I spent Tuesday with the city's citizen services department. They want a small humanoid robot for the reception of service halls and libraries. It greets visitors, talks, takes requests on a touch screen, points the way and shows the counter number on its fingers. They buy by open tender under a framework, so every point below gets tested at acceptance. Plan on 600 a year.

**Figure**
- It should read as a child standing on two feet, not as a kiosk on a trolley.
- No taller than 1.45 m, no heavier than 60 kg.
- Touch screen of 8 inches or more, all of it between 0.4 and 1.2 m above the floor.
- The head turns at least 45° each way and nods.
- Each hand shows one to five and holds 0.3 kg, a folder or a badge.

**Moving about**
- It passes an 800 mm doorway with its arms down. Its base fits the 650 x 650 mm charging bay.
- 0.6 m/s ahead. It also steps aside while still facing the visitor.
- It climbs 1:12 ramps, stays put on them without power, and doesn't tip on a 10° tilt.
- It stops short of a stair edge.

**Power and care**
- 24 V system, 75 W average, six hours on a charge. It recharges itself overnight.
- The stop button must still work with one contact stuck. Staff must be able to wheel the robot away when it is stopped or flat.
- Two caretakers can change a battery on site with hand tools.
- Dry, heated rooms, and a daily wipe.

We are a mid-sized builder of service machines. We have our own sheet metal, welding, machining, painting and electronics assembly. Regular suppliers cover castings, plastics and rubber moulding, extrusions, gears, springs, heat treatment, plating and cable sets.

---

### What 50 kg on two feet has to survive

I budget 50 kg, or 490 N, against the 60 kg limit. The cases that size things are:

- **Ramp 1:12:** 490 × 0.083 = 41 N along the slope.
- **Arm straight out:** 0.3 kg in the hand, 430 mm from the shoulder.
- **Six hours at 75 W:** 450 Wh.

### Wheels inside the feet

| Base | For | Against |
|---|---|---|
| Walking legs | true to the figure | many more driven joints; falls without power |
| Two driven wheels and a castor | simple | cannot step aside while facing the visitor |
| Four omni wheels, 500 mm apart | tips only at 490 × 0.25 / 0.862 = 142 N at the shoulder | a fourth drive, springing on uneven floors, and rear wheels that stick out beside the heels |
| **Three omni wheels, 120° apart** | moves any way; always stands on all three | narrow stance |

I take three 152 mm wheels, 230 mm from their common centre. Two sit in the boots, with their axles pointing 30° forward, and the third is in a tail behind the heels. At 90 rpm the rims run at 0.72 m/s. Straight ahead that allows 0.72 / cos 30° = 0.83 m/s, and the controller holds 0.7.

The price is stability. The nearest tipping edge is only about 115 mm from the centre. Wheel motors and batteries therefore go down to foot level, which by estimate puts the mass centre about 0.4 m up.

### Legs that only carry

Each leg is a 40 x 40 x 2 mm tube between a 10 mm base plate and a 10 mm hip plate. A 65 N push at the shoulder gives 53 N m at the foot of the two tubes, about 7 MPa. Two bent 3 mm side plates carry shoulders, neck deck and the torso's shells.

### Arms that don't overhang their servos

An arm stretched sideways bends its shoulder by about 8.8 N m. Screwed straight to the servo, it would put all of that on the servo's output bearing. Instead, a turned shaft runs in two 25 x 37 x 7 bearings with centres 14 mm apart, which take about 630 N each. Upper-arm twist, wrist and head turn repeat this in smaller sizes. Spread, elbow and nod use a fork on the servo's output and an idler opposite.

| Axis | Needed, N m | Rated, N m |
|---|---|---|
| Wheel, sidestep up the ramp | 41 / 1.5 × 0.076 = 2.1 | 5 |
| Shoulder swing, spread | 2.7 kg × 9.81 × 0.2 + 0.3 × 9.81 × 0.43 = 6.6 | 10 |
| Upper-arm twist, elbow | 1.1 kg × 9.81 × 0.17 + 0.3 × 9.81 × 0.26 = 2.6 | 4 |
| Wrist | 0.3 × 9.81 × 0.04 = 0.12, plus the hand | 1 |
| Head nod | 2 kg × 9.81 × 0.06 = 1.2 | 4 |
| Head turn | friction and starting | 4 |

Arm and head masses are estimates.

The shoulder fork is driven on one side only, so the servo's 15 N m peak twists its 26 x 3 mm web: 15,000 × (3 × 26 + 1.8 × 3) / (26² × 3²) = 206 MPa in shear. S355 yields at about 205, so this piece is 42CrMo4, hardened after bending.

The arm's stem swings in a slot of the shoulder cap. A shutter that moves with the arm keeps the slot closed to fingers.

Free to bend to 95°, the elbow would close its shells on a finger. A stop on the web of its fork therefore meets the servo's case at 70°. The servo's 6 N m peak presses on it at a lever of 11 mm, with 6 / 0.011 = 545 N.

### Fingers that count to five

Counter numbers need each finger to move alone. A servo at every knuckle would mean 14 a hand. I use five, each winding one cord, with springs to straighten the finger. On a 5.9 mm winding radius, 0.2 N m pulls 34 N. At a lever of about 7.5 mm, less the spring, that leaves some 2 N at the fingertip.

### Skins and bones at 600 a year

This volume carries injection moulds for the shells, while laser, brake and lathe need no more than jigs for the frame.

| Pieces | Material | Process and what it asks |
|---|---|---|
| Body, limb and hand shells, collar, trims | ABS, mostly 2.5 to 3 mm | moulded; head, torso and most limb shells split in halves, screw wells along the pull |
| Eye and collar windows, light rings | PC | moulded |
| Finger segments; cord drums | acetal | moulded with side pins; turned |
| Base and hip plates, side plates, motor brackets, battery hatches | S235, 3 to 10 mm | laser, bent where needed, zinc |
| Leg columns and flanges | S235 | sawn, laser-cut, welded, painted |
| Deck, forks, forearm and hand frames | S355, 2 to 2.5 mm | laser, bent where needed |
| Shoulder fork | 42CrMo4, 3 mm | bent soft, hardened |
| Cradles, arm brackets, twist discs, board panel, head plate | aluminium 5052-H32 | laser, bent where needed |
| Bearing housings, shafts, spacers, stems, neck post, elbow stops | aluminium 6061-T6 | turned, the stops milled; drilled in jigs |
| Shims | stainless 304, 0.5 mm | laser |
| Finger springs | spring steel, 0.7 mm wire | coiled |
| Circuit boards | FR4 | etched, placed |

Most shell halves meet in a tongue and rebate. Each servo fork is bent 0.5 mm wide and shimmed, so the brake's tolerance doesn't squeeze the servo.

Servos, gear motors, wheels, packs, computer, 9.4 inch screen, cameras, lidar and bearings are bought.

### Power, stopping and cables

Two 24 V, 10 Ah packs stand in the heels. The dock charges through contacts in the tail at 4 A: 20 Ah takes about five hours.

The stop button has two contacts, and either one alone cuts the drives. Spring brakes then fall in, 0.12 × 33 = 4 N m at each wheel. A tow button lifts them straight from the packs, which keep 5 % back for this.

Cliff sensors in the toes look 205 mm ahead of the front wheels. From 0.7 m/s at 2 m/s², with 50 ms to react, the robot stops in 160 mm.

Battery, motor and sensor cables run up the legs. Arm cables have a turn of slack round each swing bearing and lie in a spiral at the upper-arm twist. The back shell's leads hang in loops, so it comes off before it is unplugged.

### Building and opening it

1. Columns and wheel drives on the base plate, then tail, soles, boots and batteries.
2. Hip plate, side plates with shoulder drives, neck deck.
3. Leg shells, belly, chest and collar, then electronics from behind, hip rear and back.
4. Head.
5. Arms, built aside and slid on by their shoulder forks.

A front wheel comes out once its snapped cover and one M5 screw are off. Each battery drops from its heel after two M5 screws, with the robot laid on its side.

### Against the tender

| Target | Verdict |
|---|---|
| Two feet, 1.45 m | height met, 1.28 m; whether it reads as a child, with a tail behind its heels, has to be asked of the buyer |
| 60 kg | met on the 50 kg budget; to be weighed |
| Screen | met, 9.4 inch, 0.76 to 0.91 m up |
| Head 45°, nod | met, 60° and 20°; less forward nod when turned past 30° |
| One to five on the fingers | each finger moves alone; how the numbers read, with the thumb standing out of the palm among the folded fingers, is to be tested |
| 0.3 kg a hand | joints met; grip missed for a pinched folder: the thumb presses with some 3 N, so 2.9 N on two faces need a friction of 0.5, and bare acetal gives about 0.3. The fingertips need rubber pads, and the grip is then to be tested |
| 800 mm door, 650 mm bay | met, 660 mm over the arms, base about 540 x 540; with the wheels moved out 630 x 615, which leaves 10 mm a side in the bay, so docking is to be tested |
| 0.6 m/s, sidestep | met, 0.7 ahead, 0.3 sideways |
| Ramp, driven and held | climbing met, 2.1 of 5 N m a wheel; holding met: brakes give 79 N sideways, 91 N ahead, against 41; with the weaker brakes it is to be tested, as is the stop button on the way down, where they leave under 80 − 41 = 39 N to stop with. Driving down to be tested: braking there at 2 m/s² would take 100 + 41 N at 0.4 m height, which is the edge of tipping. Downhill the controller therefore holds 0.6 m/s and brakes at 1.2 m/s²: 60 + 41 = 101 N, as on the level, and 180 mm to stop. Backing up a ramp, with its face downhill, loads the same front edge, so there it also speeds up at no more than 1.2 m/s². A tilt sensor on the power board tells it the slope |
| 10° tilt | about 16° by estimate; to be tested |
| Stair edge | met by calculation on the level; downhill the near edge of the 4° beam looks only 183 mm ahead against 180, so a lower speed there has to be worked out; to be tested |
| 24 V, 75 W, six hours | 480 × 0.95 / 75 = 6.1 h with new packs, but missed at 4.9 h once they are worn to 80 %: 450 / (24 × 0.95 × 0.8) = 25 Ah must fit in the packs' new place; average draw to be tested |
| Overnight charge | missed: the robot's side is met, about five hours, but the dock isn't designed yet; its contacts, supply and infrared beacon have to be worked out |
| Stop with one contact stuck, towing | stop met; brakes lift for towing, the push it takes is to be tested |
| Battery change | missed: hand tools are enough, but two people have to lay 50 kg on its side. The packs must instead come out backwards through a door in each heel, past a slimmer tail, with the robot standing. The rear wheel reaches 76 mm from the middle and the packs begin at 77, which leaves no room for the tail's wall; where the packs go instead has to be worked out |
| Dry rooms, wiping | dry rooms met; no seals against water, and four sound ports open upward in the crown. Wiping isn't shown: some disinfectants crack ABS and PC, so the buyer must name the cleaner for a trial |
| 600 a year | processes suit it; not costed |

Weak spots, all still open:

- With its wheels held, the robot tips at about 490 × 0.115 / 0.862 = 65 N at the shoulder. On a level floor and switched on, it rolls away from 30 N instead. A stopped robot has no such help, so its safety from a push is missed. The wheels must move out to 280 mm from the centre, and the cliff sensors with them, for 490 × 0.140 / 0.862 = 80 N, and weaker brakes must slip before that yet hold 41 N on the ramp; their size has to be tested, as has a push at the head. Boots, wheel arches, base plate and tail have to be worked out anew round the wheels.
- The elbow's opening has no guard. From 50° of bend the controller limits the torque there, and the fixed stop ends the bend at 70°, before the shells close on a finger; the gaps that remain, in front when bent and behind when straight, have to be tested.
- The arms have no brakes, so a raised arm sinks slowly when power goes. How hard it then presses on a visitor has to be worked out, and with it whether swing and spread need brakes.

The model that follows has neither the wheels moved out with their weaker brakes, nor the doors in the heels, nor larger packs, nor pads on the fingertips, nor a dock. All five hold up its release.

design.py (build123d, millimetres) builds the pieces and their assembly, and ends with product, the parts list, where each made piece names the folder of its shop programs. Its other words: bodies: what moves as one, the first standing still; joins: how the copies of a body hold; joints: a tree, each at 0 in the pose drawn; stops: copies that meet at the end of a range; couples: gears, screws, belts and cables; rolls: how it runs on the floor; springs: their two ends; cables: drawn only; order: each copy with the way it comes from, and how far; show: about six seconds of the product at work; along: threaded on before the wire is fixed; yearly: how many are made in a year; spec: the ratings, loads, sizes and flows of such a product; drives: what moves each axis; tools: tool points with their payload. Part 1 of 4:

FILE: design.py
"""UU reception robot: 22 servo axes in head, arms and hands, on three driven omni wheels.

It faces -y and its left side is +x. Moulded ABS shells close round a steel and aluminium frame.
Handed pieces are drawn for the left side; all others are symmetric about their own YZ plane and serve both sides.
"""
import math
from bisect import bisect
from collections import defaultdict, namedtuple
from contextlib import contextmanager
from functools import cache, partial
from itertools import accumulate, cycle

from build123d import *

# ---------------------------------------------------------------- axes
WHEEL_D, WHEEL_W = 152, 38  # 6 inch omni wheel
BASE_Y, WHEEL_REACH, WHEEL_TOE = 12, 230, 30  # the three axles meet over BASE_Y; the front ones point 30 degrees forward
AXLE_Z = WHEEL_D / 2
LEG_X = 115
SHOULDER_X, SHOULDER_Z, SPREAD = 178, 862, 15
TWIST_AT, ELBOW_AT, WRIST_AT = 90, 168, 290  # along the arm from the spread axis
NOD_Z = 1110
KNUCKLE_LEAN, FINGER_PITCH = 12, 23
KNUCKLE_L, LINK_L, TIP_L = 17, 33, 36

# ---------------------------------------------------------------- skins
WALL, ARM_WALL, HAND_WALL, OVERLAY = 3, 2.5, 2.6, 1.5
SEAM, GLUE_GAP, DRAFT, LEAST_DRAFT = 0.15, 0.1, 1, 0.6  # each half shell stands SEAM off its parting
RUNNING_GAP = 1  # between shells that turn on each other
LIP_H, LIP_PLAY, LIP_LAND, LIP_BACK = 2.5, 0.15, 0.45, 0.96  # a tongue on one half bottoms in a rebate of the other; it lies between these shares of the wall
LIPS = {"head": (-110, 110), "torso": (690, 950), "hip": (540, 672), "leg": (282, 520), "upper arm": (60, 85), "forearm": (172, 316), "hand": (316, 390)}  # from and to along each skin
# head, from the middle outward: x, chin, crown, face, nape, and how far the snout and the nape hang below the section's middle
HEAD_Y, EAR_Z, EAR_X, EAR_R = -25, 1114, 141, 57
HEAD = [(0, 983, 1276, 183, 153, 62, 18), (30, 984, 1273, 180, 150, 61, 17), (60, 987, 1262, 169, 141, 56, 14), (85, 993, 1246, 153, 127, 47, 11),
        (105, 1004, 1226, 133, 112, 35, 8), (120, 1021, 1205, 109, 94, 21, 4), (131, 1040, 1186, 82, 76, 8, 2), (141, 1063, 1165, 51, 51, 0, 0)]
EYE_AT, EYE_TURN, EYE_TILT, EYE_ROLL = (74, -164, 1126), 36, 18, 6
EYE_W, EYE_H, EYE_LEDGE, SOCKET_FLARE = 68, 80, 3.5, 48
BROW_Z = 1252
SOUND_PORTS, SOUND_PORT_D, CAPSULE = [(way * 35, y) for way in (-1, 1) for y in (-40, -96)], 1.5, (8, 6)  # in the crown; a capsule in its boot: across, high
# upright bodies: z, half width, front, rear, fullness in front and behind
TORSO = [(679, 150, 146, 130, 2.7, 2.7), (715, 144, 150, 127, 2.9, 2.8), (745, 138, 168, 124, 3.2, 2.9), (775, 131, 187, 122, 3.6, 3), (800, 122, 186, 120, 3.8, 3),
         (850, 113, 160, 117, 3.8, 3), (900, 111, 128, 113, 3.2, 2.9), (930, 109, 106, 111, 2.6, 2.7), (1015, 106, 100, 106, 2.4, 2.4)]
HIP = [(505, 184, 128, 128, 3.4, 3.4), (545, 185, 138, 134, 3.3, 3.3), (600, 180, 148, 138, 3, 3), (645, 166, 151, 136, 2.8, 2.8), (682, 150, 146, 130, 2.7, 2.7)]
HIP_EDGE, WAIST_Z = 28, 680
LEG = [(215, 80, 124, 163, 2.6, 2.3), (250, 78, 114, 157, 2.5, 2.3), (290, 76, 106, 148, 2.5, 2.3), (340, 70, 96, 128, 2.4, 2.3), (410, 62, 86, 100, 2.4, 2.4),
       (470, 59, 85, 92, 2.4, 2.4), (530, 57, 86, 92, 2.4, 2.4)]  # above the shin
BOOT = [(72, 86, 187, 176, 3.3, 2.3), (105, 85, 181, 175, 3.25, 2.3), (135, 84, 166, 173, 3.05, 2.3), (175, 82, 141, 169, 2.8, 2.3), (215, 80, 124.5, 163, 2.6, 2.3),
        (250, 78, 114.5, 157, 2.5, 2.3), LEG[2], (305, 74, 103, 143, 2.5, 2.3)]
TOE_IN = (20, 18, 13, 5, 0, 0, 0, 0)  # the toe's tip turns inward, row by row
SOLE = [(27, 73, 172, 165, 3.3, 2.3), (48, 78, 177, 169, 3.3, 2.3), (66, 84, 184, 174, 3.3, 2.3), (80, 86, 187, 176, 3.3, 2.3)]
SHIN = [(-140, 220), (-70, 251), (0, 270), (80, 281), (170, 286)]  # the boot's top edge from the side: y, z
BAND_H, BAND_END, BEZEL_D = 7, -30, 23
ARCH_R, ARCH_END, ARCH_BLEND, ARC_W, DOME_H, DOME_EDGE, DOME_FOOT, ARC_FOOT = 88, 240, 15, 6, 38, 25, 36, 47
BEAD_R, BEAD_H, BARB, BARB_W, BARB_H = 84.4, 2, 0.8, 140, 5  # a bead in the top of the wheel cover's mouth snaps under a barb of the light arc
# tail: y, half width, height
TAIL_Z, TAIL_ENDS, TAIL_RAKE = 40, (-98, 350), 8
TAIL = [(-142, 23, 36), (-30, 24, 48), (40, 26, 76), (100, 37, 138), (150, 57, 178), (200, 84, 186), (240, 96, 170), (280, 94, 138), (312, 82, 102), (336, 65, 72), (353, 42, 44)]
TAIL_PANEL = [(198, 62), (282, 62), (271, 110), (240, 152), (198, 172)]  # from the side: y, z
COLLAR_Z, COLLAR_SLOPE = 962, 21  # the torso's top edge at y = 0
COLLAR = [(0, 106, 105, 106, 2.5, 2.4), (22, 104, 101, 104, 2.5, 2.4)]
NECK_R, NECK_TOP = 42, 1012
DISH_Y, DISH_R, DISH_FLOOR, DISH_SLOPE = 24, 81, 3, 20  # the head turns in a dish of the collar
SCREEN_AT, SCREEN_TILT = (0, -155, 834), 29  # the middle of the screen's back
SCREEN_W, SCREEN_H, SCREEN_T, SCREEN_BOW = 234, 162, 15, 5
RING_R, CAP_X, CAP_R, CAP_FLARE, CAP_TILT = 55, 128, 55, 8, 5  # the cuff rises toward the neck, and lies nearly level in the armpit
CAP_SEAM_X, CAP_SEAM_W, CAP_SEAM_DEEP = 146, 1.2, 0.5
BLISTER_AT, BLISTER_R, BLISTER_H = (-9, 58), 17, 1.5  # under the cap, on the upper arm's front: outward, distance
BADGE_AT, BADGE_D, BADGE_H = 254, 34, 0.5
STUD_AT, STUD_D, STUD_W = (17, 278), 26, 5  # a ring on the forearm's outer flank: y, distance
# arm: distance from the spread axis, half width, front, rear, fullness
UPPER_ARM = [(15, 46.5, 44.5, 44.5, 2, 2), (30, 47.3, 46, 46, 2, 2), (45, 48, 47, 47, 2, 2), (60, 48.5, 47.5, 47.8, 2, 2), (75, 48.8, 47.8, 48.5, 2, 2), (90, 49, 48, 49, 2.05, 2.05)]
ARMPIT = (38, 34, 23, 8.5, 2, 0)  # the inner flank draws in, row by row, so that its rim stays close to the cap's ball
SLEEVE = [(90, 49, 48, 49, 2.05, 2.05), (120, 52, 49, 52, 2.1, 2.1), (156, 55, 50.5, 54, 2.2, 2.2)]
FOREARM = [(150, 52, 30, 48, 2.6, 2.4), (185, 55, 33, 54, 2.6, 2.4), (210, 56, 37, 58, 2.6, 2.4), (228, 56, 44, 60, 2.5, 2.4), (255, 56, 56, 62, 2.3, 2.3),
           (290, 56, 61, 62, 2.2, 2.2), (335, 55, 60, 59, 2.1, 2.1), (388, 53, 54, 54, 2, 2)]
HEM = [(-60, 114), (0, 140), (60, 152)]  # side views: y, distance
ELBOW_EDGE = [(-70, 212), (-28, 204), (-26, 186), (-22, 170), (-14, 160), (0, 157), (20, 160), (70, 166)]
CUFF = [(-62, 322), (-30, 324), (-5, 332), (18, 349), (38, 374), (48, 382), (62, 383)]  # front view: outward, distance
# hand: distance, half breadth, back, palm, fullness
HAND_X = -6
HAND = [(311, 37, 20, 23, 3.6, 4), (328, 42, 24, 25, 3.6, 4), (355, 45, 23, 25, 3.6, 4), (385, 47, 18, 21.5, 3.8, 4.2), (403, 50, 13, 20, 4.2, 4.8), (418, 50.5, 10.5, 18.5, 5, 5)]

# ---------------------------------------------------------------- drives and frame
Servo = namedtuple("Servo", "width length depth square screw horn circle bore outside wide web plate flange spigot pin")
# case; half pitch and size of its screws; horn and its bolt circle; bearings; spacer between them; plate under the housing; shaft flange and spigot; spring pins that clock the output
BIG = Servo(44, 72, 52, 17.5, 3, 29, 17, 25, 37, 7, 7, 3, 4, 6, 3)  # 6805 bearings
MID = Servo(34, 54, 44, 13.5, 3, 24, 13, 20, 32, 7, 4, 2.5, 4.5, 6, 2.5)  # 6804 bearings
SMALL = Servo(26, 40, 30, 10.5, 2, 18, 10, 15, 24, 5, 3, 2.5, 3.5, 4, 2.5)  # 6802 bearings
CLEAR = {2: 2.4, 3: 3.4, 4: 4.5, 5: 5.5, 6: 6.6, 8: 9}  # ISO 273, medium
SPIGOT_H, HEAD_ROOM, LEAD_IN = 1.4, 5, 0.3
SEAT_PLAY = 0.03  # a bearing in its H7 bore, filled by retaining compound
RING_FLOAT, SEAT_SHORT = 0.3, 0.3  # between an outer ring and the housing's web; a shaft's seat is shorter than its inner rings and spacer
SHIM, PIN_HOLE_DEEP = 0.5, 9  # each fork is bent so much wider than its servo, and shimmed to suit (0.2 to 0.8); pin holes in the horns
SINK_D, SINK_RIM = 6.8, 1  # countersink for M3, and what the shoulder's housing has more round it
PIN_PLAY, PIN_MOUTH = 0.1, 1  # a yoke slides over the pins of its horn by an open slot
BUS_PLUG, BUS_TEE = (6, 9, 4), (28, 12, 10)
PLATE_Z, PLATE_T = 30, 10  # base plate
FLOOR_Z = PLATE_Z + PLATE_T
MOTOR_AT, MOTOR_D, MOTOR_L, MOTOR_BOSS, MOTOR_CIRCLE, MOTOR_SHAFT, MOTOR_FLAT = 200, 56, 108, 32, 44, 12, 11
HUB_FROM, HUB_TO = 208, 240
BRAKE_D, BRAKE_L = 42, 22  # on the motor's tail
BRACKET_T, BRACKET_W, BRACKET_FOOT, BRACKET_SCREWS = 4, 92, 160, [(-37, 182), (37, 182)]
COLUMN_Y, COLUMN, COLUMN_WALL, FLANGE, FLANGE_T, FLANGE_PITCH = 25, 40, 2, 90, 8, 70
HIP_Z, HIP_T = 605, 10
COLUMN_L = HIP_Z - FLOOR_Z - 2 * FLANGE_T
LEG_STATIONS, HIP_STATION = (340, 460), 565  # heights of the shells' screws
BATTERY_AT, BATTERY, BATTERY_R, BATTERY_PITCH = (LEG_X, 105), (76, 64, 160), 12, (50, 36)
HATCH_Z, HATCH_T, HATCH_SCREW, TONGUE_Y = PLATE_Z - WALL, 3, (47, -14), 112  # each battery drops out of its heel on a hatch
SPACER_D, CLINCH = 6, {3: (4.2, 6.3, 1.5), 4: (5.4, 7.9, 2)}  # sleeves through the columns; clinch nuts: shank, body, height
GROMMET_HOLE, GROMMET_D, GROMMET_BORE, GROMMET_LIP = 12, 14, 9, 2
TOE_POSTS, SOLE_SCREWS, TAIL_POSTS = [(72, -128), (106, -140)], [(LEG_X, -100), (LEG_X, 25)], [(0, 55), (-36, 288), (36, 288)]
LIDAR_Y, CHARGE_Y, CHARGE_H = -166, 332, 29
TOE_CLIFF, CLIFF_TURN = (100, -164), 35  # each toe's cliff sensor is turned outward, onto the track of its wheel
CLIFF, SIDE_CLIFF, TAIL_CLIFF_Y = (17.9, 14, 13), (181, 40), 336  # a cliff sensor's size
TAIL_SONAR_AT = (0, 336, 112)
SIDE_X, SIDE_T, SIDE_Y, SIDE_TOP, SIDE_LIP, STATION_X = 88, 3, 64, 925, 61, 72  # the torso's side plates
CHEST_STATIONS, BACK_STATIONS, BELLY_STATION, RUMP_STATION, PANEL_SCREWS = (715, 893), (735, 873), 642, 660, (765, 843)
DRIVER_HOLE = {4: 9, 6: 12}  # screw and straight driver pass through the flange opposite
SIDE_SCREW_Y, TOP_SCREW_Y, SIDE_WAY, RING_SCREWS = 30, 14, 36.5, [(a * 33, b * 33) for a in (-1, 1) for b in (-1, 1)]
DECK_TOP, COLLAR_POSTS, DEPTH_Y = SIDE_TOP + MID.plate, (48, 30), -76
PANEL_Z, PANEL_T, COMPUTER_PITCH = 804, 2, (100, 60)
BOARD_Z, BOARD, BOARD_T, BOARD_CORNER, BOARD_LIFT = 781, (122, 152), 1.6, 2, 6
BOARD_SCREWS = [(x, y) for x in (-56, 56) for y in (-71, -21, 71)]
FOOT_SENSORS, ARM_FEEDS = ("sonar", "cliff", "light", "side sonar", "side cliff"), ("lower arm", "spread", "swing")
SENSORS = {"left": (*(f"left {name}" for name in FOOT_SENSORS), "tail sonar", "dock"), "right": (*(f"right {name}" for name in FOOT_SENSORS), "lidar", "tail cliff")}
SOCKET = {"left battery": (-40, -66), "right battery": (-20, -66), "wheel bus": (22, -70), "wheels": (42, -67), "charge": (-5.5, -49), "main switch": (-6, 6),  # on the power board
          "cord": (15.5, -48), "resistor": (26, -47), "tow": (19.5, 7), "fan": (-45, 48), "stop": (0, 48), "computer": (-5.5, 59), "neck": (9, 59),
          **{f"{side} {name}": (way * (21 + 12 * k), 59) for side, way in (("left", -1), ("right", 1)) for k, name in enumerate(ARM_FEEDS)},
          **{name: (x, 9.5 * k - 11) for side, x in (("left", -57), ("right", 57)) for k, name in enumerate(SENSORS[side])}}
FAN_Y, FAN_PITCH, FAN_H, GUARD_T, DRIVER_Y, DRIVER_PITCH = 28, 50, 15, 1.6, -38, 92
RESISTOR_Y, RESISTOR, RESISTOR_FOOT, RESISTOR_PITCH = -40, (65, 47.5, 26), 3.5, (35, 37)  # the braking resistor lies under the hip plate, which takes its heat
COMPUTER, COMPUTER_PORTS, PORT_Z = (108, 74, 34), {"antenna": 42, "speaker": 28, "head": 14, "screen": 0, "depth": 14}, 790  # its front sockets: how far off the middle (the head's to the right), and their height
SWITCH_D, JACK_D = 19, 12
Control = namedtuple("Control", "y z recess thread")  # floor and height of its recess in the back
CONTROLS = {"Tow button": Control(99, 964, 30, SWITCH_D), "Stop button": Control(84, 903, 58, 22), "Charge socket": Control(116, 750, 22, JACK_D), "Main switch": Control(116, 712, 30, SWITCH_D)}
SPEAKER_X, SPEAKER_Z, SPEAKER_Y, SPEAKER_D = 33, 592, -130, 50
ANTENNA, ANTENNA_FEED = (180, 20, 1), (50, -143, 662)  # it lies inside the belly's wall, away from the steel frame; where a lead leaves it
SCREEN_PITCH = 75  # VESA MIS-D 75, with M4 threads
YOKE_WEB, YOKE_W = {BIG: 35, MID: 31.5}, {BIG: 26, MID: 36}  # from the axis to the inside of the web; width
ELBOW_END, STOP_LEAN, STOP_W = 70, 30, 18  # the elbow's bend ends on a rib; how far the rib's face leans from plumb, and its width
HEAD_STATIONS = [(way * 84, z) for way in (-1, 1) for z in (1046, 1186)]
HEAD_PLATE_Y, HEAD_PLATE_T, MIKE_Z, MIKE_PITCH, BROW_Y = -YOKE_WEB[MID] - MID.plate, 2.5, 1186, 90, -84
STUB, SHORT, LONG, LONGEST = 25, 50, 80, 100  # standoffs
CAP_STATION, SLOT_W, SLOT_ENDS = (-42.5, 40), 24, (3, 115)  # the slot's ends in degrees from plumb
SERVO_TILT = 15  # the spread servo's tail is raised, and the shutter's inboard leaf lies under it
SHUTTER_R, SHUTTER_T, SHUTTER_W, SHUTTER_END = CAP_R - ARM_WALL - 0.8, 3.5, SLOT_W + 4, 105  # the outboard leaf's end in degrees from the arm; the inboard one reaches to the servo
SHUTTER_RIB, SHUTTER_NOTCH, HUB_D, HUB_BORE = (40, 2.2), (11, 25, 4), 24, MID.bore + 0.1  # rib: radius, thickness; cable notches: from and to in degrees, floor
TAB_AT, TAB_T, TAB_Y, TAB_W, TAB_STATION = 61, 2, -14, 10, (29.5, 70.5)  # the upper arm's shell bracket; the cable's spiral lies under it
SLEEVE_SCREWS, SLEEVE_PAD = [(-29, -16), (29, -16), (-29, 20), (29, 20)], 1.5  # on their pads the screws end flush in their nuts
SPINE_Y, SPINE_STATIONS = -26.5, [(way * 32, s) for way in (-1, 1) for s in (240, 274)]  # the forearm's frame
HAND_BOARD, HAND_BOARD_AT, HAND_BOARD_PITCH = (44, 44), 233, 36
HAND_BUS, HAND_SOCKETS = [(7, -17), (-7, -17)], [(5.6 * k, 16) for k in range(-2, 3)]
PALM_X, PALM_T, PALM_END, KNUCKLE_SEAT = -19, 2, 405, 7  # the hand's frame
FINGER_SERVO_AT, FINGER_SERVO_PITCH, FINGER_SERVO_EARS, FINGER_SERVO_H = 340, 13.5, (-7.2, 20.2), 18
HAND_STATIONS = [(-23, 398), (23, 398)]
THUMB_AT, THUMB_WAY, THUMB_LEAN, THUMB_SEAT, THUMB_ROLL = (-13, 363.5), 40, 28, 11, 75  # rolled so that its pad faces the fingertips
KNUCKLE_FLOOR, WASHER = 3, {3: (3.2, 7, 0.5), 4: (4.3, 12, 1)}  # bore, outside, thickness
FINGER_W, FINGER_T, FINGER_WALL, PIN_D = 20, 18, 2, 3
CURL, THUMB_CURL = 70, 52.5  # each joint; the thumb meets the fingertips half way
PIN_TIGHT, PIN_FREE = PIN_D - 0.05, PIN_D + 0.25  # holes in the outer and the inner ears
OUTER_EAR, INNER_EAR, EAR_GAP, PEG_D, PEG_Y, KNUCKLE_SCREW_Y = 6.5, 5.8, 12, 3.5, -4.3, 1.2
SPLINE_D, SPLINE_L, DRUM_BORE, DRUM_FLANGE = 3.85, 3, 3.8, 1.25  # the spline's teeth, 4 over the crests, are drawn as a plain shaft
KNOT_HOLE, KNOT_AT, CORD_Y, CORD_EDGE = 1.5, 5.2, -6.45, 5  # a taut cord spans each joint between the edges of the palm walls
DRUM_D, DRUM_CORE, DRUM_W, CORD_D, DRUM_TURN = 13, 11.2, 4.5, 0.6, 90  # the drum turns so far for each joint that it curls
SPRING_WIRE, SPRING_R, SPRING_W, SPRING_REACH = 0.7, 2.1, 8.8, (6.58, 10)
SPRING_COILS, SPRING_PRELOAD = 12, 90  # 24 N mm when straight, over twice a level finger's weight

X, Y, Z = Vector(1, 0, 0), Vector(0, 1, 0), Vector(0, 0, 1)
UPRIGHT = Plane((0, 0, 0), Z, -Y)  # lofts along z; their side 1 is the front
HANGING = Plane((0, 0, 0), -Z, -Y)  # lofts down an arm
ACROSS_HEAD, DOWN_HAND = Plane((0, HEAD_Y, 0), X, -Y), Plane((HAND_X, 0, 0), -Z, X)
FAR = 600


def fork(s):
    """Half the inside of a fork round a servo's case. The servo's face lies on one cheek, a shim on the other."""
    return (s.depth + SHIM) / 2


def tan(angle):
    return math.tan(math.radians(angle))


# ---------------------------------------------------------------- lofts
def section(x, y0, y1, z0, z1, n0, n1, sag0, sag1, slope, side, mid, shear, crease):
    """The outline across X at x: y0 to y1 wide, z0 to z1 high. n: 2 an ellipse, 5 nearly square; sag shifts that half's crown along Y; slope is the draft."""
    y, half, edges = (y0 + y1) / 2, (y1 - y0) / 2, []
    for high, power, sag in ((z1 - mid, n1, sag1), (z0 - mid, n0, sag0)):
        if side * high < 0:
            continue
        lean = min(slope * abs(high), 0.6 * half)
        turns = [k * math.pi / 400 for k in range(401)]
        rise = [abs(math.sin(t)) ** (2 / power) if 0 < k < 400 else 0 for k, t in enumerate(turns)]
        fine = [(x - shear * high * r, y - sag * r ** 3 + (half - lean * r) * math.copysign(abs(math.cos(t)) ** (2 / power), math.cos(t)), mid + high * r) for t, r in zip(turns, rise)]
        run = [0, *accumulate(map(math.dist, fine, fine[1:]))]
        spots = [(bisect(run, s := run[-1] * k / 16) - 1, s) for k in range(1, 16)]
        points = [fine[0], *([a + (b - a) * (s - run[i]) / (run[i + 1] - run[i]) for a, b in zip(fine[i], fine[i + 1])] for i, s in spots), fine[-1]]
        ways = [Vector(-shear * way * high, -lean * crease, way * high).normalized() * (run[-1] / 16) for way in (1, -1)]
        edges.append(Edge.make_spline([Vector(*p) for p in points], ways, parameters=list(range(17)), scale=False))
    return Wire(edges + [Edge.make_line((x, y0, mid), (x, y1, mid))] * abs(side))


def rounded(row, depth, how):
    """Rows that close an end over depth: a "dome", or "flat" with an edge of that radius."""
    x, y0, y1, z0, z1, *rest = row
    out = []
    for f in (0.12, 0.2, 0.3, 0.4, 0.5, 0.6, 0.7, 0.8, 0.87, 0.93, 0.97, 0.99, 1):
        k, edge = (f, 0) if how == "dome" else (1, abs(depth) * (1 - f))
        out.append((x + depth * (1 - math.sqrt(1 - f * f)), y0 * k + edge, y1 * k - edge, z0 * k + edge, z1 * k - edge, *rest))
    return out


def even(rows, count):
    """Rows at even steps, on curves that pass through the given ones and never overshoot them."""
    steps = [math.hypot(b[0] - a[0], max(abs(v - u) for u, v in zip(a[1:5], b[1:5]))) for a, b in zip(rows, rows[1:])]
    rates = [[(v - u) / h for u, v in zip(a, b)] for a, b, h in zip(rows, rows[1:], steps)]
    slopes = [rates[0], *([2 * p * q / (p + q) if p * q > 0 else 0 for p, q in zip(a, b)] for a, b in zip(rates, rates[1:])), rates[-1]]
    out = []
    for i in range(count):
        s, k = i * sum(steps) / (count - 1), 0
        while k < len(steps) - 1 and s > steps[k]:
            s, k = s - steps[k], k + 1
        t, h = s / steps[k], steps[k]
        out.append([(1 + 2 * t) * (1 - t) ** 2 * a + t * (1 - t) ** 2 * h * p + t * t * (3 - 2 * t) * b + t * t * (t - 1) * h * q for a, b, p, q in zip(rows[k], rows[k + 1], slopes[k], slopes[k + 1])])
    return out


def body(rows, depth=0, at=UPRIGHT, side=0, start=None, end=None, count=14, draft=1.5, shear=0, crease=True):
    """A smooth solid through rows (x, y0, y1, z0, z1, n0, n1, sag0, sag1) that lies depth under the skin (over it, if negative).
    start, end: (size, "dome" or "flat") close that end. At open ends, and at the parting of a half (side 1 or -1), a room reaches past the skin.
    The halves' draft meets in a crease, which a body that isn't parted there goes without."""
    def slopes(rows, k):
        a, b = rows[max(k - 1, 0)], rows[min(k + 1, len(rows) - 1)]
        return [math.hypot(1, (v - u) / (b[0] - a[0])) for u, v in zip(a[1:5], b[1:5])]

    rows = [[r[0], *(v + way * depth * s for v, way, s in zip(r[1:5], (1, -1, 1, -1), slopes(rows, k))), *r[5:]] for k, r in enumerate(rows)]
    for way, how in ((1, start), (-1, end)):
        first, *rest = rows[::way]
        first = [first[0] + way * (depth if how else -0.2 * depth), *first[1:]]
        rows = ((rounded(first, way * max(how[0] - depth, 1), how[1]) if how else [first]) + rest)[::way]
    rows = even(rows, count)
    mid = side * (SEAM - 0.2 * depth)
    return Solid.make_loft([at * section(*r, tan(draft) * min(max(slopes(rows, k)[:2]), 4), side, mid, shear, crease) for k, r in enumerate(rows)])


def centred(rows, toe_in=None):
    return [(x, -half, half, -rear, front, n_rear, n_front, 0, -toe) for (x, half, front, rear, n_front, n_rear), toe in zip(rows, toe_in or [0] * len(rows))]


@cache
def head(depth=0, side=0):
    rows = [(way * x, low, high, -nape, face, 2.1, 2.1, sag_nape, sag_face) for way, part in ((-1, HEAD[:0:-1]), (1, HEAD)) for x, low, high, face, nape, sag_face, sag_nape in part]
    return body(rows, depth, ACROSS_HEAD, side, count=25)


@cache
def torso(depth=0, side=0):
    return body(centred(TORSO), depth, side=side, count=20)


@cache
def hip(depth=0, side=0):
    return body(centred(HIP), depth, side=side, start=(HIP_EDGE, "flat"), count=24, shear=-side * tan(DRAFT))


@cache
def leg(depth=0, side=0):
    return body(centred(LEG), depth, side=side)


@cache
def boot(depth=0):
    return body(centred(BOOT, TOE_IN), depth, UPRIGHT.shift_origin((LEG_X, 0, 0)), count=22, crease=False)


@cache
def sole(depth=0):
    rows = centred(SOLE, TOE_IN[:1] * len(SOLE))
    rows[0] = (rows[0][0] + 1.2 * depth, *rows[0][1:])
    return body(rows, depth, UPRIGHT.shift_origin((LEG_X, 0, 0)), count=6, crease=False)


@cache
def tail(depth=0):
    rows = [(y, -half, half, -high, high, 2.6, 2.6, 0, 0) for y, half, high in TAIL]
    ends = [beyond((0, y - way * depth, TAIL_Z), (0, way, tan(TAIL_RAKE))) for way, y in zip((-1, 1), TAIL_ENDS)]
    return body(rows, depth, Plane((0, 0, TAIL_Z - SEAM), Y, Z), 1, count=18).cut(*ends)


@cache
def collar(depth=0):
    """Its sections slope with the torso's top edge, and it still draws upward."""
    return body(centred(COLLAR), depth, UPRIGHT.shift_origin((0, 0, COLLAR_Z + 2 * SEAM)), end=(10, "flat"), count=20, draft=0, shear=tan(COLLAR_SLOPE))


@cache
def upper_arm(depth=0, side=0):
    rows = [(s, inner + drawn_in, *rest) for (s, inner, *rest), drawn_in in zip(centred(UPPER_ARM), ARMPIT)]
    return body(rows, depth, HANGING, side, count=16)


@cache
def sleeve(depth=0, side=0):
    return body(centred(SLEEVE), depth, HANGING, side, count=6, draft=0)


@cache
def forearm(depth=0, side=0):
    return body(centred(FOREARM), depth, HANGING, side)


@cache
def hand(depth=0, side=0):
    return body(centred(HAND), depth, DOWN_HAND, side, count=9)


# ---------------------------------------------------------------- plain cutters and frames
def frame(origin, z_dir, x_dir=None):
    return Plane(origin=origin, x_dir=x_dir, z_dir=z_dir).location


def prism(plane, points, smooth=(), low=-FAR, high=FAR):
    """An outline on a plane, run from low to high along its normal; a spline through smooth closes it."""
    corners = [plane.from_local_coords((*p, low)) for p in (*points, *smooth)]
    straight = [corners[-1], *corners[:len(points) + 1]] if smooth else [*corners, corners[0]]
    edges = [Edge.make_line(a, b) for a, b in zip(straight, straight[1:])] + ([Edge.make_spline(corners[len(points):])] if smooth else [])
    return Solid.extrude(Face(Wire(edges)), plane.z_dir * (high - low))


def beyond(origin, normal):
    """All that lies on one side of a plane."""
    return prism(Plane(origin, z_dir=normal), [(-FAR, -FAR), (FAR, -FAR), (FAR, FAR), (-FAR, FAR)], low=0)


def past_end(origin, way, pull):
    """What lies past a shell's open end, which has draft toward pull."""
    return beyond(origin, way + pull * tan(LEAST_DRAFT))


def rod(origin, way, d, length, taper=0):
    """A cylinder, or a cone that opens by taper degrees."""
    plane = Plane(origin, z_dir=way)
    return Solid.make_cone(d / 2, d / 2 + length * tan(taper), length, plane) if taper else Solid.make_cylinder(d / 2, length, plane)


def block(x0, x1, y0, y1, z0, z1):
    return Solid.make_box(x1 - x0, y1 - y0, z1 - z0, Plane((x0, y0, z0)))


def other_side(place):
    """The same place on the robot's right."""
    plane, flip = Plane(place), lambda v: Vector(-v.X, v.Y, v.Z)
    return frame(flip(plane.origin), flip(plane.z_dir), -flip(plane.x_dir))


def down(distance):
    return Pos(0, 0, -distance)


ARM_SIDE, ARM_FRONT = Plane((0, 0, 0), Y, -X), Plane((0, 0, 0), X, Y)  # outlines in (y, distance) and in (outward, distance)
SHOULDER = Pos(SHOULDER_X, 0, SHOULDER_Z)
ARM = SHOULDER * Rot(0, -SPREAD, 0)
AXLE = Pos(0, BASE_Y, AXLE_Z) * Rot(0, 0, 90 - WHEEL_TOE) * Rot(90, 0, 0)  # z runs out along the left axle, y is up
REAR_AXLE = Pos(0, BASE_Y, AXLE_Z) * Rot(0, 0, 180) * Rot(90, 0, 0)
EYE = Pos(EYE_AT) * Rot(0, 0, EYE_TURN) * Rot(90 - EYE_TILT, 0, 0) * Rot(0, 0, EYE_ROLL)
EAR = frame((EAR_X, HEAD_Y, EAR_Z), X, Y)
SCREEN = Pos(SCREEN_AT) * Rot(90 - SCREEN_TILT, 0, 0)


def above_collar():
    return beyond((0, 0, COLLAR_Z), (0, -tan(COLLAR_SLOPE), 1))


def above_shin(lift=0):
    return prism(Plane.YZ, [(SHIN[-1][0], FAR), (SHIN[0][0], FAR)], [(y, z + lift) for y, z in SHIN], -250, 250)


def below_hem():
    return prism(ARM_SIDE, [(HEM[-1][0], 200), (HEM[0][0], 200)], HEM, -80, 80)


def above_elbow():
    return prism(ARM_SIDE, [*ELBOW_EDGE, (70, 100), (-70, 100)], (), -80, 80)


def below_cuff():
    return prism(ARM_FRONT, [(CUFF[-1][0], 420), (CUFF[0][0], 420)], CUFF, -90, 90)


def cap(depth=0, side=0):
    """The shoulder cap about the spread axis: a ball that runs into a cone, open toward the torso."""
    root, r, flare = CAP_X - SHOULDER_X - 10 - 0.2 * depth, CAP_R - depth, math.radians(CAP_FLARE)
    touch = Vector(r * math.sin(flare), 0, r * math.cos(flare))
    rim = Vector(root, 0, touch.Z + (touch.X - root) * math.tan(flare))
    edges = [Edge.make_three_point_arc((r, 0, 0), (0.8 * r, 0, 0.6 * r), touch), *Wire.make_polygon([touch, rim, (root, 0, 0), (r, 0, 0)], close=False).edges()]
    whole = Solid.revolve(Face(Wire(edges)), 360, Axis.X).rotate(Axis.X, -90 * (side or 1)).rotate(Axis.Y, CAP_TILT)
    return whole.cut(beyond((0, -side * (SEAM - 0.2 * depth), 0), side * Y)) if side else whole


def arch(depth=0, seam=180):
    """The wheel arch along the left axle; it flares into the boot."""
    r, end = ARCH_R - depth, ARCH_END + 0.2 * depth
    points = [(0, r, end), (0, r + 1.5, ARCH_END - 25), (0, r + 5, ARCH_END - 50), (0, r + 6, ARCH_END - 80)]
    edges = [Edge.make_spline(points), *Wire.make_polygon([points[-1], (0, 0, points[-1][2]), (0, 0, end), points[0]], close=False).edges()]
    return AXLE * Solid.revolve(Face(Wire(edges)), 360, Axis.Z).rotate(Axis.Z, seam)


def on_axle(axle, across, reach):
    """The place on the floor plan that lies so far across and along an axle."""
    at = (axle * Pos(across, 0, reach)).position
    return at.X, at.Y


def mirrored(points):
    return [*points, *[(-x, y) for x, y in points if x]]


# ---------------------------------------------------------------- features of moulded shells
WELL = {2.9: (7, 1.8, 3.2), 4: (9, 2.2, CLEAR[4])}  # screw: bore at the floor, wall, hole
BOSS, INSERT_D, INSERT_L = {2.9: (5.8, 2.4), 4: (9, 4.8)}, 5, 8  # outside, and the cored hole: a tapping screw's pilot, or room under an M4 insert


def wells(seats, way, size, share):
    """Screw wells that open along way from their seats on the frame. share 0: the bore, 1: the outside."""
    bore, wall, _ = WELL[size]
    return [rod(Vector(seat) + way * wall * (1 - share), way, bore + 2 * wall * share, 130, LEAST_DRAFT) for seat in seats]


def hollow(skin, wall, side, *fittings):
    """A half shell, with the bosses and wells that grow from its wall."""
    add(skin(0, side))
    add(skin(wall, side), mode=Mode.SUBTRACT)
    if fittings:
        add([fitting & skin(wall / 2) for fitting in fittings])


def lip(skin, wall, parting, tongue, span, end_play=LIP_PLAY):
    """The tongue that stands on a half shell's rim, or the rebate to cut from the other half. parting: its z points the way of the tongue, its x along the span."""
    def inside(depth, short):
        sheet = Face(Wire.make_polygon([parting.from_local_coords((x, y, 0)) for x, y in ((span[0] + short, -FAR), (span[1] - short, -FAR), (span[1] - short, 3 * FAR), (span[0] + short, 3 * FAR))]))
        return (sheet & skin(depth)).face()

    band = inside(LIP_LAND * wall + LIP_PLAY, end_play).cut(inside(LIP_BACK * wall, 0)) if tongue else inside(LIP_LAND * wall, 0).cut(inside(2 * wall, -1))
    return [Solid.extrude(Pos(-parting.z_dir / 2) * strip, parting.z_dir * (LIP_H + 0.5)) for strip in band.faces()]


def lipped(skin, wall, side, name, at=UPRIGHT, end_play=LIP_PLAY):
    """The rear half (side -1) gets the tongue, the front half the rebate."""
    add(lip(lambda depth: skin(depth, side), wall, at, side < 0, LIPS[name], end_play), mode=Mode.ADD if side < 0 else Mode.SUBTRACT)


def bosses(seats, way, size):
    return [rod(seat, way, BOSS[size][0], 90, LEAST_DRAFT) for seat in seats]


def core_bosses(seats, way, size, room):
    """Cores each boss down to the wall."""
    for seat in seats:
        deep = min((hit - Vector(seat)).length for hit, _ in room.find_intersection_points(Axis(seat, way)) if (hit - Vector(seat)).dot(way) > 0)
        add([rod(seat, way, BOSS[size][1], min(round(deep) - 1, 9.5 * BOSS[size][1]), -LEAST_DRAFT), *[rod(seat, way, INSERT_D, INSERT_L + 0.5)] * (size == 4)], mode=Mode.SUBTRACT)


def bore_wells(seats, way, size):
    add(wells(seats, way, size, 0), mode=Mode.SUBTRACT)
    add([rod(Vector(seat) - way, way, WELL[size][2], 5) for seat in seats], mode=Mode.SUBTRACT)


def overlay(skin, way, *outlines):
    """A thin cover that is laid on a skin from way, within the outlines."""
    add(outlines[0])
    for solid in (*outlines[1:], skin(-GLUE_GAP - OVERLAY)):
        add(solid, mode=Mode.INTERSECT)
    add(Pos(way * GLUE_GAP) * skin(), mode=Mode.SUBTRACT)


def slots(places, length, width):
    """Vents along y."""
    return [Solid.extrude(Face(Wire([Edge.make_line((x - length / 2, y, z + width / 2), (x + length / 2, y, z + width / 2)),
                                     Edge.make_three_point_arc((x + length / 2, y, z + width / 2), (x + (length + width) / 2, y, z), (x + length / 2, y, z - width / 2)),
                                     Edge.make_line((x + length / 2, y, z - width / 2), (x - length / 2, y, z - width / 2)),
                                     Edge.make_three_point_arc((x - length / 2, y, z - width / 2), (x - (length + width) / 2, y, z), (x - length / 2, y, z + width / 2))])), (0, y, 0)) for x, y, z in places]


def ring(inner, outer, low, high):
    """A plain ring about z, for a BuildPart."""
    return rod((0, 0, low), Z, outer, high - low).cut(rod((0, 0, low), Z, inner, high - low))


def turned(*points):
    """A body of revolution about z through (radius, z)."""
    return Solid.revolve(Face(Wire.make_polygon([(r, 0, z) for r, z in points])), 360, Axis.Z)


# ---------------------------------------------------------------- head
EYES = (EYE, other_side(EYE))
FACE_POSTS = (LONGEST, LONG) * 2
FACE_SEATS = [(x, HEAD_PLATE_Y - HEAD_PLATE_T - post, z) for (x, z), post in zip(HEAD_STATIONS, FACE_POSTS)]
NAPE_SEATS = [(x, HEAD_PLATE_Y + LONG, z) for x, z in HEAD_STATIONS]


def oval(grow, z):
    return Wire([Edge.make_ellipse(EYE_W / 2 + grow, EYE_H / 2 + grow, Plane.XY.offset(z))])


def sockets(depth=0):
    """The dished eye sockets; they flare enough to draw forward."""
    grow, rise = 0.45 * depth, 16
    return [eye * Solid.make_loft([oval(grow, -depth), oval(grow + (rise + depth) * tan(SOCKET_FLARE), rise)]) for eye in EYES]


@cache
def face(depth=0, side=0):
    return head(depth, side).cut(*sockets(depth))


def ear_holes():
    return [rod((way * (EAR_X - 25), HEAD_Y, EAR_Z), way * X, 2 * EAR_R, 40) for way in (-1, 1)]


def neck_hole():
    """Long enough for the nod, and widest at the parting."""
    wide, half, front, rear, z = 48, 46, -51, 44, 960
    ends = [Edge.make_three_point_arc((half, y, z), (0, y + way * (half - 4), z), (-half, y, z)) for y, way in ((front, -1), (rear, 1))]
    sides = [edge for way in (-1, 1) for edge in Wire.make_polygon([(way * half, front, z), (way * wide, HEAD_Y, z), (way * half, rear, z)], close=False).edges()]
    return Solid.extrude(Face(Wire(ends + sides)), (0, 0, 80))


def on_skin(skin, origin, way):
    """Where a line from inside leaves a skin; z points out."""
    spot, normal = max(skin.find_intersection_points(Axis(origin, way)), key=lambda hit: hit[0].dot(way))
    return frame(spot, normal)


CAPSULE_SEATS = [on_skin(head(WALL, 1), (x, y, NOD_Z), Z) for x, y in SOUND_PORTS]


@cache
def moulded_face():
    with BuildPart() as shell:
        hollow(face, WALL, 1, *bosses(FACE_SEATS, -Y, 4), rod((0, BROW_Y, BROW_Z), -Y, 12, 60, LEAST_DRAFT))
        core_bosses(FACE_SEATS, -Y, 4, head(WALL))
        lipped(head, WALL, 1, "head", ACROSS_HEAD)
        add(rod((0, BROW_Y, BROW_Z), -Y, 8.7, 60, -LEAST_DRAFT), mode=Mode.SUBTRACT)  # brow camera
        add([Pos(0, 12, 0) * Solid.extrude(eye * Face(oval(-EYE_LEDGE - 1, -WALL / 2)), (0, -24, 0)) for eye in EYES], mode=Mode.SUBTRACT)
        add([*ear_holes(), neck_hole()], mode=Mode.SUBTRACT)
    return shell.part


@cache
def make_face_shell():
    with BuildPart() as shell:
        add(moulded_face())
        add([seat * rod((0, 0, -1), Z, SOUND_PORT_D, WALL + 2) for seat in CAPSULE_SEATS], mode=Mode.SUBTRACT)  # drilled square to the wall
    return shell.part


@cache
def make_rear_head():
    with BuildPart() as shell:
        hollow(head, WALL, -1, *wells(NAPE_SEATS, Y, 4, 1))
        bore_wells(NAPE_SEATS, Y, 4)
        lipped(head, WALL, -1, "head", ACROSS_HEAD)
        add([*ear_holes(), neck_hole()], mode=Mode.SUBTRACT)
    return shell.part


@cache
def make_eye_window():
    crown, rim = 4.2, 1.2
    radius = (EYE_H / 2) ** 2 / (2 * (crown - rim))
    with BuildPart() as window:
        with BuildSketch():
            Ellipse(EYE_W / 2 - 0.2, EYE_H / 2 - 0.2)
        extrude(amount=crown + 1)
        with Locations((0, 0, crown - radius)):
            Sphere(radius, rotation=(0, -90, 0), mode=Mode.INTERSECT)
    return window.part


EAR_BORE, EAR_SKIRT, EAR_DEEP = 2 * EAR_R - 8, 5, 11


@cache
def make_ear_ring():
    with BuildPart() as light:
        r, bore, lean = EAR_R - GLUE_GAP, EAR_BORE / 2, EAR_DEEP * tan(0.55)
        add(turned((bore + lean, -EAR_DEEP), (r - lean, -EAR_DEEP), (r, -0.6), (r - 0.6, 0), (bore, 0)))
    return light.part


@cache
def make_ear_cover():
    r, rise, wall = EAR_BORE / 2 - GLUE_GAP, 9, 2
    with BuildPart() as cover:
        with BuildSketch(Plane.XZ):
            with BuildLine():
                TangentArc((0, rise), (r, 0), tangent=(1, 0))
                Polyline((r, 0), (r + 0.05, -EAR_SKIRT), (r - wall + 0.05, -EAR_SKIRT), (r - wall, -1.5))
                TangentArc((0, rise - wall), (r - wall, -1.5), tangent=(1, 0))
                Line((0, rise - wall), (0, rise))
            make_face()
        revolve(axis=Axis.Z)
    return cover.part


# ---------------------------------------------------------------- torso and hips
COLLAR_SEATS = [(a * COLLAR_POSTS[0], b * COLLAR_POSTS[1], DECK_TOP) for a in (-1, 1) for b in (-1, 1)]
CHEST_SEATS = [(way * STATION_X, -SIDE_Y - reach, z) for way in (-1, 1) for z, reach in zip(CHEST_STATIONS, (SHORT, STUB))]
BACK_SEATS = [(way * STATION_X, SIDE_Y, z) for way in (-1, 1) for z in BACK_STATIONS]
BELLY_SEATS = [seat for way in (-1, 1) for seat in ((way * STATION_X, -SIDE_Y - SHORT, BELLY_STATION), (way * LEG_X, COLUMN_Y - COLUMN / 2 - LONGEST, HIP_STATION))]
RUMP_SEATS = [seat for way in (-1, 1) for seat in ((way * STATION_X, SIDE_Y, RUMP_STATION), (way * LEG_X, COLUMN_Y + COLUMN / 2, HIP_STATION))]
SCREEN_HOLES = [(a * SCREEN_PITCH / 2, b * SCREEN_PITCH / 2) for a in (-1, 1) for b in (-1, 1)]


def depth_window(grow=0):
    return prism(Plane.XZ, [(-46 - grow, 905), (46 + grow, 905), (34 + grow, 939 + grow), (-34 - grow, 939 + grow)], (), 80, 130)


def neck(share):
    """The chimney round the neck post. share 0: its outside, 1: its bore."""
    return rod((0, 0, DECK_TOP), Z, 2 * (NECK_R - ARM_WALL * share), NECK_TOP - DECK_TOP + share, -DRAFT)


def dish(depth=0):
    floor = DISH_FLOOR - depth
    return Pos(0, DISH_Y, COLLAR_Z + DISH_Y * tan(COLLAR_SLOPE)) * Rot(COLLAR_SLOPE, 0, 0) * turned((0, floor), (DISH_R, floor), (DISH_R + 100, floor + 100 * tan(DISH_SLOPE)), (DISH_R + 100, 120), (0, 120))


@cache
def dished_collar(depth=0):
    return collar(depth).cut(dish(depth))


@cache
def make_collar():
    with BuildPart() as lid:
        add([dished_collar(), neck(0) & dish(1)])
        add([dished_collar(ARM_WALL), neck(1)], mode=Mode.SUBTRACT)
        add([well.cut(dish(1)) for well in wells(COLLAR_SEATS, Z, 4, 1)])  # under the head
        bore_wells(COLLAR_SEATS, Z, 4)
        add(depth_window(), mode=Mode.SUBTRACT)
    return lid.part


@cache
def make_collar_window():
    with BuildPart() as window:
        add(depth_window(-GLUE_GAP / 2))
        add(dished_collar(), mode=Mode.INTERSECT)
        add(dished_collar(ARM_WALL), mode=Mode.SUBTRACT)
    return window.part


def under_waist(pull):
    return past_end((0, 0, WAIST_Z), -Z, pull)


def over_waist(pull):
    return past_end((0, 0, WAIST_Z - 2 * SEAM), Z, -pull)


def shoulder_holes():
    return [rod((way * 60, 0, SHOULDER_Z), way * X, 2 * RING_R + 2, 100) for way in (-1, 1)]


@cache
def chest(depth=0, side=0):
    """The torso with the flat that carries the screen."""
    return torso(depth, side).cut(beyond((SCREEN * down(depth)).position, Plane(SCREEN).z_dir))


@cache
def moulded_chest():
    with BuildPart() as shell:
        hollow(chest, WALL, 1, *bosses(CHEST_SEATS, -Y, 4))
        core_bosses(CHEST_SEATS, -Y, 4, chest(WALL))
        lipped(torso, WALL, 1, "torso")
        add(rod((SCREEN * down(WALL / 2)).position + 15 * Y, -Y, 24, 30), mode=Mode.SUBTRACT)  # the screen's plug
        add([above_collar(), under_waist(-Y), *shoulder_holes()], mode=Mode.SUBTRACT)
    return shell.part


@cache
def make_chest():
    with BuildPart() as shell:
        add(moulded_chest())
        add([SCREEN * rod((x, y, 1), -Z, CLEAR[4], WALL + 2) for x, y in SCREEN_HOLES], mode=Mode.SUBTRACT)  # drilled square to the flat
    return shell.part


def recesses(share):
    """For the buttons and the charge socket. share 0: the bore, 1: the outside."""
    return [rod((0, y - ARM_WALL * share, z), Y, d + 2 * ARM_WALL * share, 40, 8) for y, z, d, _ in CONTROLS.values()]


@cache
def make_back():
    with BuildPart() as shell:
        hollow(torso, WALL, -1, *wells(BACK_SEATS, Y, 4, 1), *recesses(1))
        bore_wells(BACK_SEATS, Y, 4)
        lipped(torso, WALL, -1, "torso")
        add([*recesses(0), *(rod((0, y - 5, z), Y, thread + 0.3, 10) for y, z, _, thread in CONTROLS.values())], mode=Mode.SUBTRACT)
        add(slots([(way * 27, 80, PANEL_Z + 10 * k) for way in (-1, 1) for k in range(-2, 3)], 40, 4), mode=Mode.SUBTRACT)  # air outlet
        add([above_collar(), under_waist(Y), *shoulder_holes()], mode=Mode.SUBTRACT)
    return shell.part


def screen_outline(inset, z=0):
    """A rectangle with bowed sides and round corners."""
    w, h = SCREEN_W / 2 - inset, SCREEN_H / 2 - inset
    corners = [(a * (w - SCREEN_BOW), b * (h - SCREEN_BOW / 2), z) for a, b in ((1, 1), (-1, 1), (-1, -1), (1, -1))]
    middles = [(0, h, z), (-w, 0, z), (0, -h, z), (w, 0, z)]
    bowed = Face(Wire([Edge.make_three_point_arc(a, m, b) for a, m, b in zip(corners, middles, corners[1:] + corners[:1])]))
    return bowed.fillet_2d(13 - inset, bowed.vertices())


@cache
def make_screen_housing():
    with BuildPart() as tray:
        loft([screen_outline(0.6), screen_outline(0, SCREEN_T)])
        fillet(tray.edges().group_by(Axis.Z)[0], 3)
        loft([screen_outline(3.6, ARM_WALL), screen_outline(3.2, SCREEN_T)], mode=Mode.SUBTRACT)
        with Locations(*SCREEN_HOLES):
            Hole(CLEAR[4] / 2)
        Hole(12)
    return tray.part


def leg_holes():
    return [Pos(way * LEG_X, 0, 0) * leg(-1) for way in (-1, 1)]


def speaker_seats():
    return [rod((way * SPEAKER_X, SPEAKER_Y, SPEAKER_Z), -Y, SPEAKER_D + 2, 30, LEAST_DRAFT).cut(rod((way * SPEAKER_X, SPEAKER_Y, SPEAKER_Z), -Y, SPEAKER_D - 3, 30, -LEAST_DRAFT)) for way in (-1, 1)]


@cache
def make_hip_front():
    with BuildPart() as shell:
        hollow(hip, WALL, 1, *bosses(BELLY_SEATS, -Y, 4), *speaker_seats())
        core_bosses(BELLY_SEATS, -Y, 4, hip(WALL))
        lipped(hip, WALL, 1, "hip")
        add(slots([(way * SPEAKER_X, -100, SPEAKER_Z + 8 * k) for way in (-1, 1) for k in (-1.5, -0.5, 0.5, 1.5)], 28, 4), mode=Mode.SUBTRACT)
        add([over_waist(-Y), *leg_holes()], mode=Mode.SUBTRACT)
    return shell.part


@cache
def make_hip_rear():
    with BuildPart() as shell:
        hollow(hip, WALL, -1, *wells(RUMP_SEATS, Y, 4, 1))
        bore_wells(RUMP_SEATS, Y, 4)
        lipped(hip, WALL, -1, "hip")
        add(slots([(way * 27, 100, SPEAKER_Z - 20 + 10 * k) for way in (-1, 1) for k in range(-1, 3)], 40, 4), mode=Mode.SUBTRACT)  # air inlet
        add([over_waist(Y), *leg_holes()], mode=Mode.SUBTRACT)
    return shell.part


RING_L = CAP_X - SIDE_X - SIDE_T - 1.5


@cache
def make_shoulder_ring():
    lean = RING_L * tan(DRAFT)
    with BuildPart() as cup:
        add(turned((40, 0), (RING_R - lean, 0), (RING_R, RING_L), (RING_R - ARM_WALL, RING_L), (RING_R - lean - ARM_WALL, ARM_WALL), (40, ARM_WALL)))
        with Locations(*RING_SCREWS):
            Hole(CLEAR[3] / 2)
        with Locations((0, SIDE_WAY)):
            Hole(GROMMET_D / 2 + 1.5)
    return cup.part


# ---------------------------------------------------------------- legs, boots and tail
SHIN_POSTS = (LONG, SHORT)
SHIN_SEATS = [(0, COLUMN_Y - COLUMN / 2 - post, z) for z, post in zip(LEG_STATIONS, SHIN_POSTS)]
CALF_SEATS = [(0, COLUMN_Y + COLUMN / 2, z) for z in LEG_STATIONS]
TOE_SEATS = [(x, y, FLOOR_Z + LONGEST) for x, y in TOE_POSTS]
TAIL_SEATS = [(x, y, FLOOR_Z + (LONG if x else SHORT)) for x, y in TAIL_POSTS]
SONAR_AT, SONAR_D = (0, -119, 229), 16
ANKLE_AT, ANKLE_D = (27, 214), 46


SIDE_SONAR = frame(on_skin(boot(), (LEG_X, *ANKLE_AT), X).position - 2 * X, X)  # in the ankle ring, white like the boot
TAIL_SONAR = frame(TAIL_SONAR_AT, Y)
FOOT_PARTING, FOOT_LIP = Plane((0, 0, AXLE_Z), Y, Z), (-200, 200)


def sonar_hole(x=0, play=GLUE_GAP):
    return rod((x, -80, SONAR_AT[2]), -Y, SONAR_D + play, 80)


def sonar_seat(where):
    return where * rod((0, 0, -20), Z, SONAR_D + GLUE_GAP, 160)


def leg_top(pull):
    return past_end((0, 0, LEG[-1][0] - SEAM), Z, pull)

@cache
def make_leg_front():
    with BuildPart() as shell:
        hollow(leg, WALL, 1, *bosses(SHIN_SEATS, -Y, 4))
        core_bosses(SHIN_SEATS, -Y, 4, leg(WALL))
        lipped(leg, WALL, 1, "leg")
        add(above_shin(2 * SEAM), mode=Mode.INTERSECT)
        add([sonar_hole(play=2), leg_top(-Y)], mode=Mode.SUBTRACT)  # the band's bezel covers the play
    return shell.part


@cache
def make_leg_rear():
    with BuildPart() as shell:
        hollow(leg, WALL, -1, *wells(CALF_SEATS, Y, 4, 1))
        bore_wells(CALF_SEATS, Y, 4)
        lipped(leg, WALL, -1, "leg", end_play=LIP_H / 2)  # it goes on at a slant
        add(above_shin(2 * SEAM), mode=Mode.INTERSECT)
        add(leg_top(Y), mode=Mode.SUBTRACT)
    return shell.part


def beside_band():
    """What lies over and under the band; it widens into a bezel round the sonar."""
    bezel = rod((0, -80, SONAR_AT[2]), -Y, BEZEL_D, 80)
    return above_shin().cut(bezel), block(-100, 100, -138, 0, 200, 300).cut(above_shin(-BAND_H), bezel)


@cache
def make_shin_band():
    with BuildPart() as band:
        add(block(-95, 95, -135, BAND_END, 205, 280))
        add(Pos(-LEG_X, 0, 0) * boot(-GLUE_GAP - OVERLAY), mode=Mode.INTERSECT)
        add([*beside_band(), sonar_hole(), Pos(-LEG_X, 0, 0) * boot(-GLUE_GAP)], mode=Mode.SUBTRACT)
    return band.part


def arched(skin, depth, seam):
    """A skin that runs into the wheel arch in a blend."""
    low, *_, high = sorted(round(corner.Z, 6) for corner in skin.vertices())
    part = arch(depth, seam).cut(beyond((0, 0, low), -Z), beyond((0, 0, high), Z))
    whole = skin.fuse(part).solid()
    rising = [edge for edge in whole.edges() if edge.bounding_box().size.Z > 0.1]
    return whole.fillet(ARCH_BLEND, [edge for edge in rising if all(shape.shell().distance_to(edge @ 0.5) < 0.01 for shape in (skin, part))])


@cache
def arched_boot(depth=0):
    return arched(boot(depth), depth, 180)


@cache
def arched_sole(depth=0):
    return arched(sole(depth), depth, 0)


@cache
def make_left_boot():
    with BuildPart() as shell:
        add(arched_boot())
        add(arched_boot(WALL), mode=Mode.SUBTRACT)
        add([boss & boot(WALL / 2) for boss in bosses(TOE_SEATS, Z, 4)])
        core_bosses(TOE_SEATS, Z, 4, boot(WALL))
        add([above_shin(), beyond((0, 0, AXLE_Z + SEAM), -Z), sonar_hole(LEG_X), sonar_seat(SIDE_SONAR)], mode=Mode.SUBTRACT)
        add(lip(sole, WALL, FOOT_PARTING, False, FOOT_LIP), mode=Mode.SUBTRACT)
    return shell.part


def bridge_notch():
    return prism(Plane.YZ, [(-49, PLATE_Z), (49, PLATE_Z), (50, AXLE_Z + 9), (-50, AXLE_Z + 9)], (), 10, 62)


CLIFF_Z = 28.95
CLIFFS = [Pos(*TOE_CLIFF, CLIFF_Z) * Rot(0, 0, CLIFF_TURN), Pos(*SIDE_CLIFF, CLIFF_Z) * Rot(0, 0, 90)]  # each looks along its own -y
TAIL_CLIFF = Pos(0, TAIL_CLIFF_Y, FLOOR_Z + CHARGE_H + 1) * Rot(0, 0, 180)


def cliff_notch(where):
    half = CLIFF[0] / 2 + GLUE_GAP / 2
    return where * block(-half, half, -35, CLIFF[1] / 2 + 1, -19, CLIFF[2] + GLUE_GAP / 2)


TYRE_SLOT = WHEEL_D / 2 - 12


def tyre_slot():
    return AXLE * block(-TYRE_SLOT, TYRE_SLOT, -AXLE_Z, -40, HUB_FROM - 1, ARCH_END + 5)


HATCH_HOLES = [(BATTERY_AT[0] + way * HATCH_SCREW[0], BATTERY_AT[1] + HATCH_SCREW[1]) for way in (-1, 1)]


def battery_window():
    outline = Face.make_rect(BATTERY[0] + 2, BATTERY[1] + 2, Plane((*BATTERY_AT, HATCH_Z - 1)))
    return Solid.extrude(outline.fillet_2d(BATTERY_R + 1, outline.vertices()), (0, 0, WALL + 2))


def tongues():
    """Two ribs rise from the sole into the boot's heel, and lead it onto the lip."""
    ribs = [Solid.extrude_taper(Face.make_rect(50, 2.2, Plane((LEG_X + way * 67, TONGUE_Y, PLATE_Z - 1))), Z * 56, LEAST_DRAFT) for way in (-1, 1)]
    return [(rib & sole(WALL / 2)).cut(beyond((0, 0, AXLE_Z - SEAM), Z)) for rib in ribs] + [rib & boot(WALL + 0.3) for rib in ribs]


@cache
def make_left_sole():
    slot, guard = TYRE_SLOT, 13
    with BuildPart() as tray:
        add(arched_sole())
        add(arched_sole(WALL), mode=Mode.SUBTRACT)
        add([beyond((0, 0, AXLE_Z - SEAM), Z), bridge_notch(), *map(cliff_notch, CLIFFS), tyre_slot(), battery_window()], mode=Mode.SUBTRACT)
        add(tongues())
        add([strip.cut(arch(-12, 0), bridge_notch()) for strip in lip(sole, WALL, FOOT_PARTING, True, FOOT_LIP)])
        add(AXLE * prism(Plane.XY, [(-slot - 1, -48), (-slot - 4, -48), (-slot - 3.6, guard - AXLE_Z), (-slot - 1.4, guard - AXLE_Z)], (), HUB_FROM - 2, ARCH_END - 1))  # guard before the tyre
        with Locations(*[(x, y, PLATE_Z) for x, y in TOE_POSTS + SOLE_SCREWS]):
            Hole(CLEAR[4] / 2, WALL + 1)
        with Locations(*[(x, y, PLATE_Z) for x, y in HATCH_HOLES]):
            Hole(CLEAR[5] / 2, WALL + 1)
    return tray.part


ARC_BORE = 2 * (ARCH_R - WALL) - 2.8
ARC_LIP_R, BARB_Z = BEAD_R - 0.1, ARC_W + BEAD_H


@cache
def make_light_arc():
    bore, crest, mouth, top = ARC_BORE / 2, BEAD_R + BARB, ARCH_R - ARM_WALL - 0.05, ARC_W + BARB_H
    with BuildPart() as light:
        add(turned((bore, -4), (ARCH_R - WALL - 0.1, -4), (ARCH_R - WALL - 0.05, 0.1), (ARCH_R - 0.06, 0.1), (ARCH_R, ARC_W), (ARC_LIP_R, ARC_W), (ARC_LIP_R - 0.05, top),
                   (bore - 1, top), (bore - 0.95, ARC_W - 0.5), (bore - 0.1, ARC_W - 0.5)))
        add(turned((bore + 0.5, BARB_Z + 0.05), (crest, BARB_Z + 0.05), (crest - 0.01, BARB_Z + 0.9), (ARC_LIP_R - 0.2, top - 0.1), (bore + 0.5, top - 0.1))
            & block(-BARB_W / 2, BARB_W / 2, 0, FAR, 0, FAR))
        add(turned((bore + 0.5, ARC_W), (mouth, ARC_W), (mouth - 0.1, BARB_Z), (ARC_LIP_R - 0.2, BARB_Z + 1.5), (bore + 0.5, BARB_Z + 1.5))
            & beyond((0, -5, 0), -Y))  # under the axle it fills the cover's mouth, and so keeps the bead drawn down
        add(beyond((0, ARC_FOOT - AXLE_Z, 0), -Y), mode=Mode.SUBTRACT)  # its ends pass the wheel when the boot is lifted
    return light.part
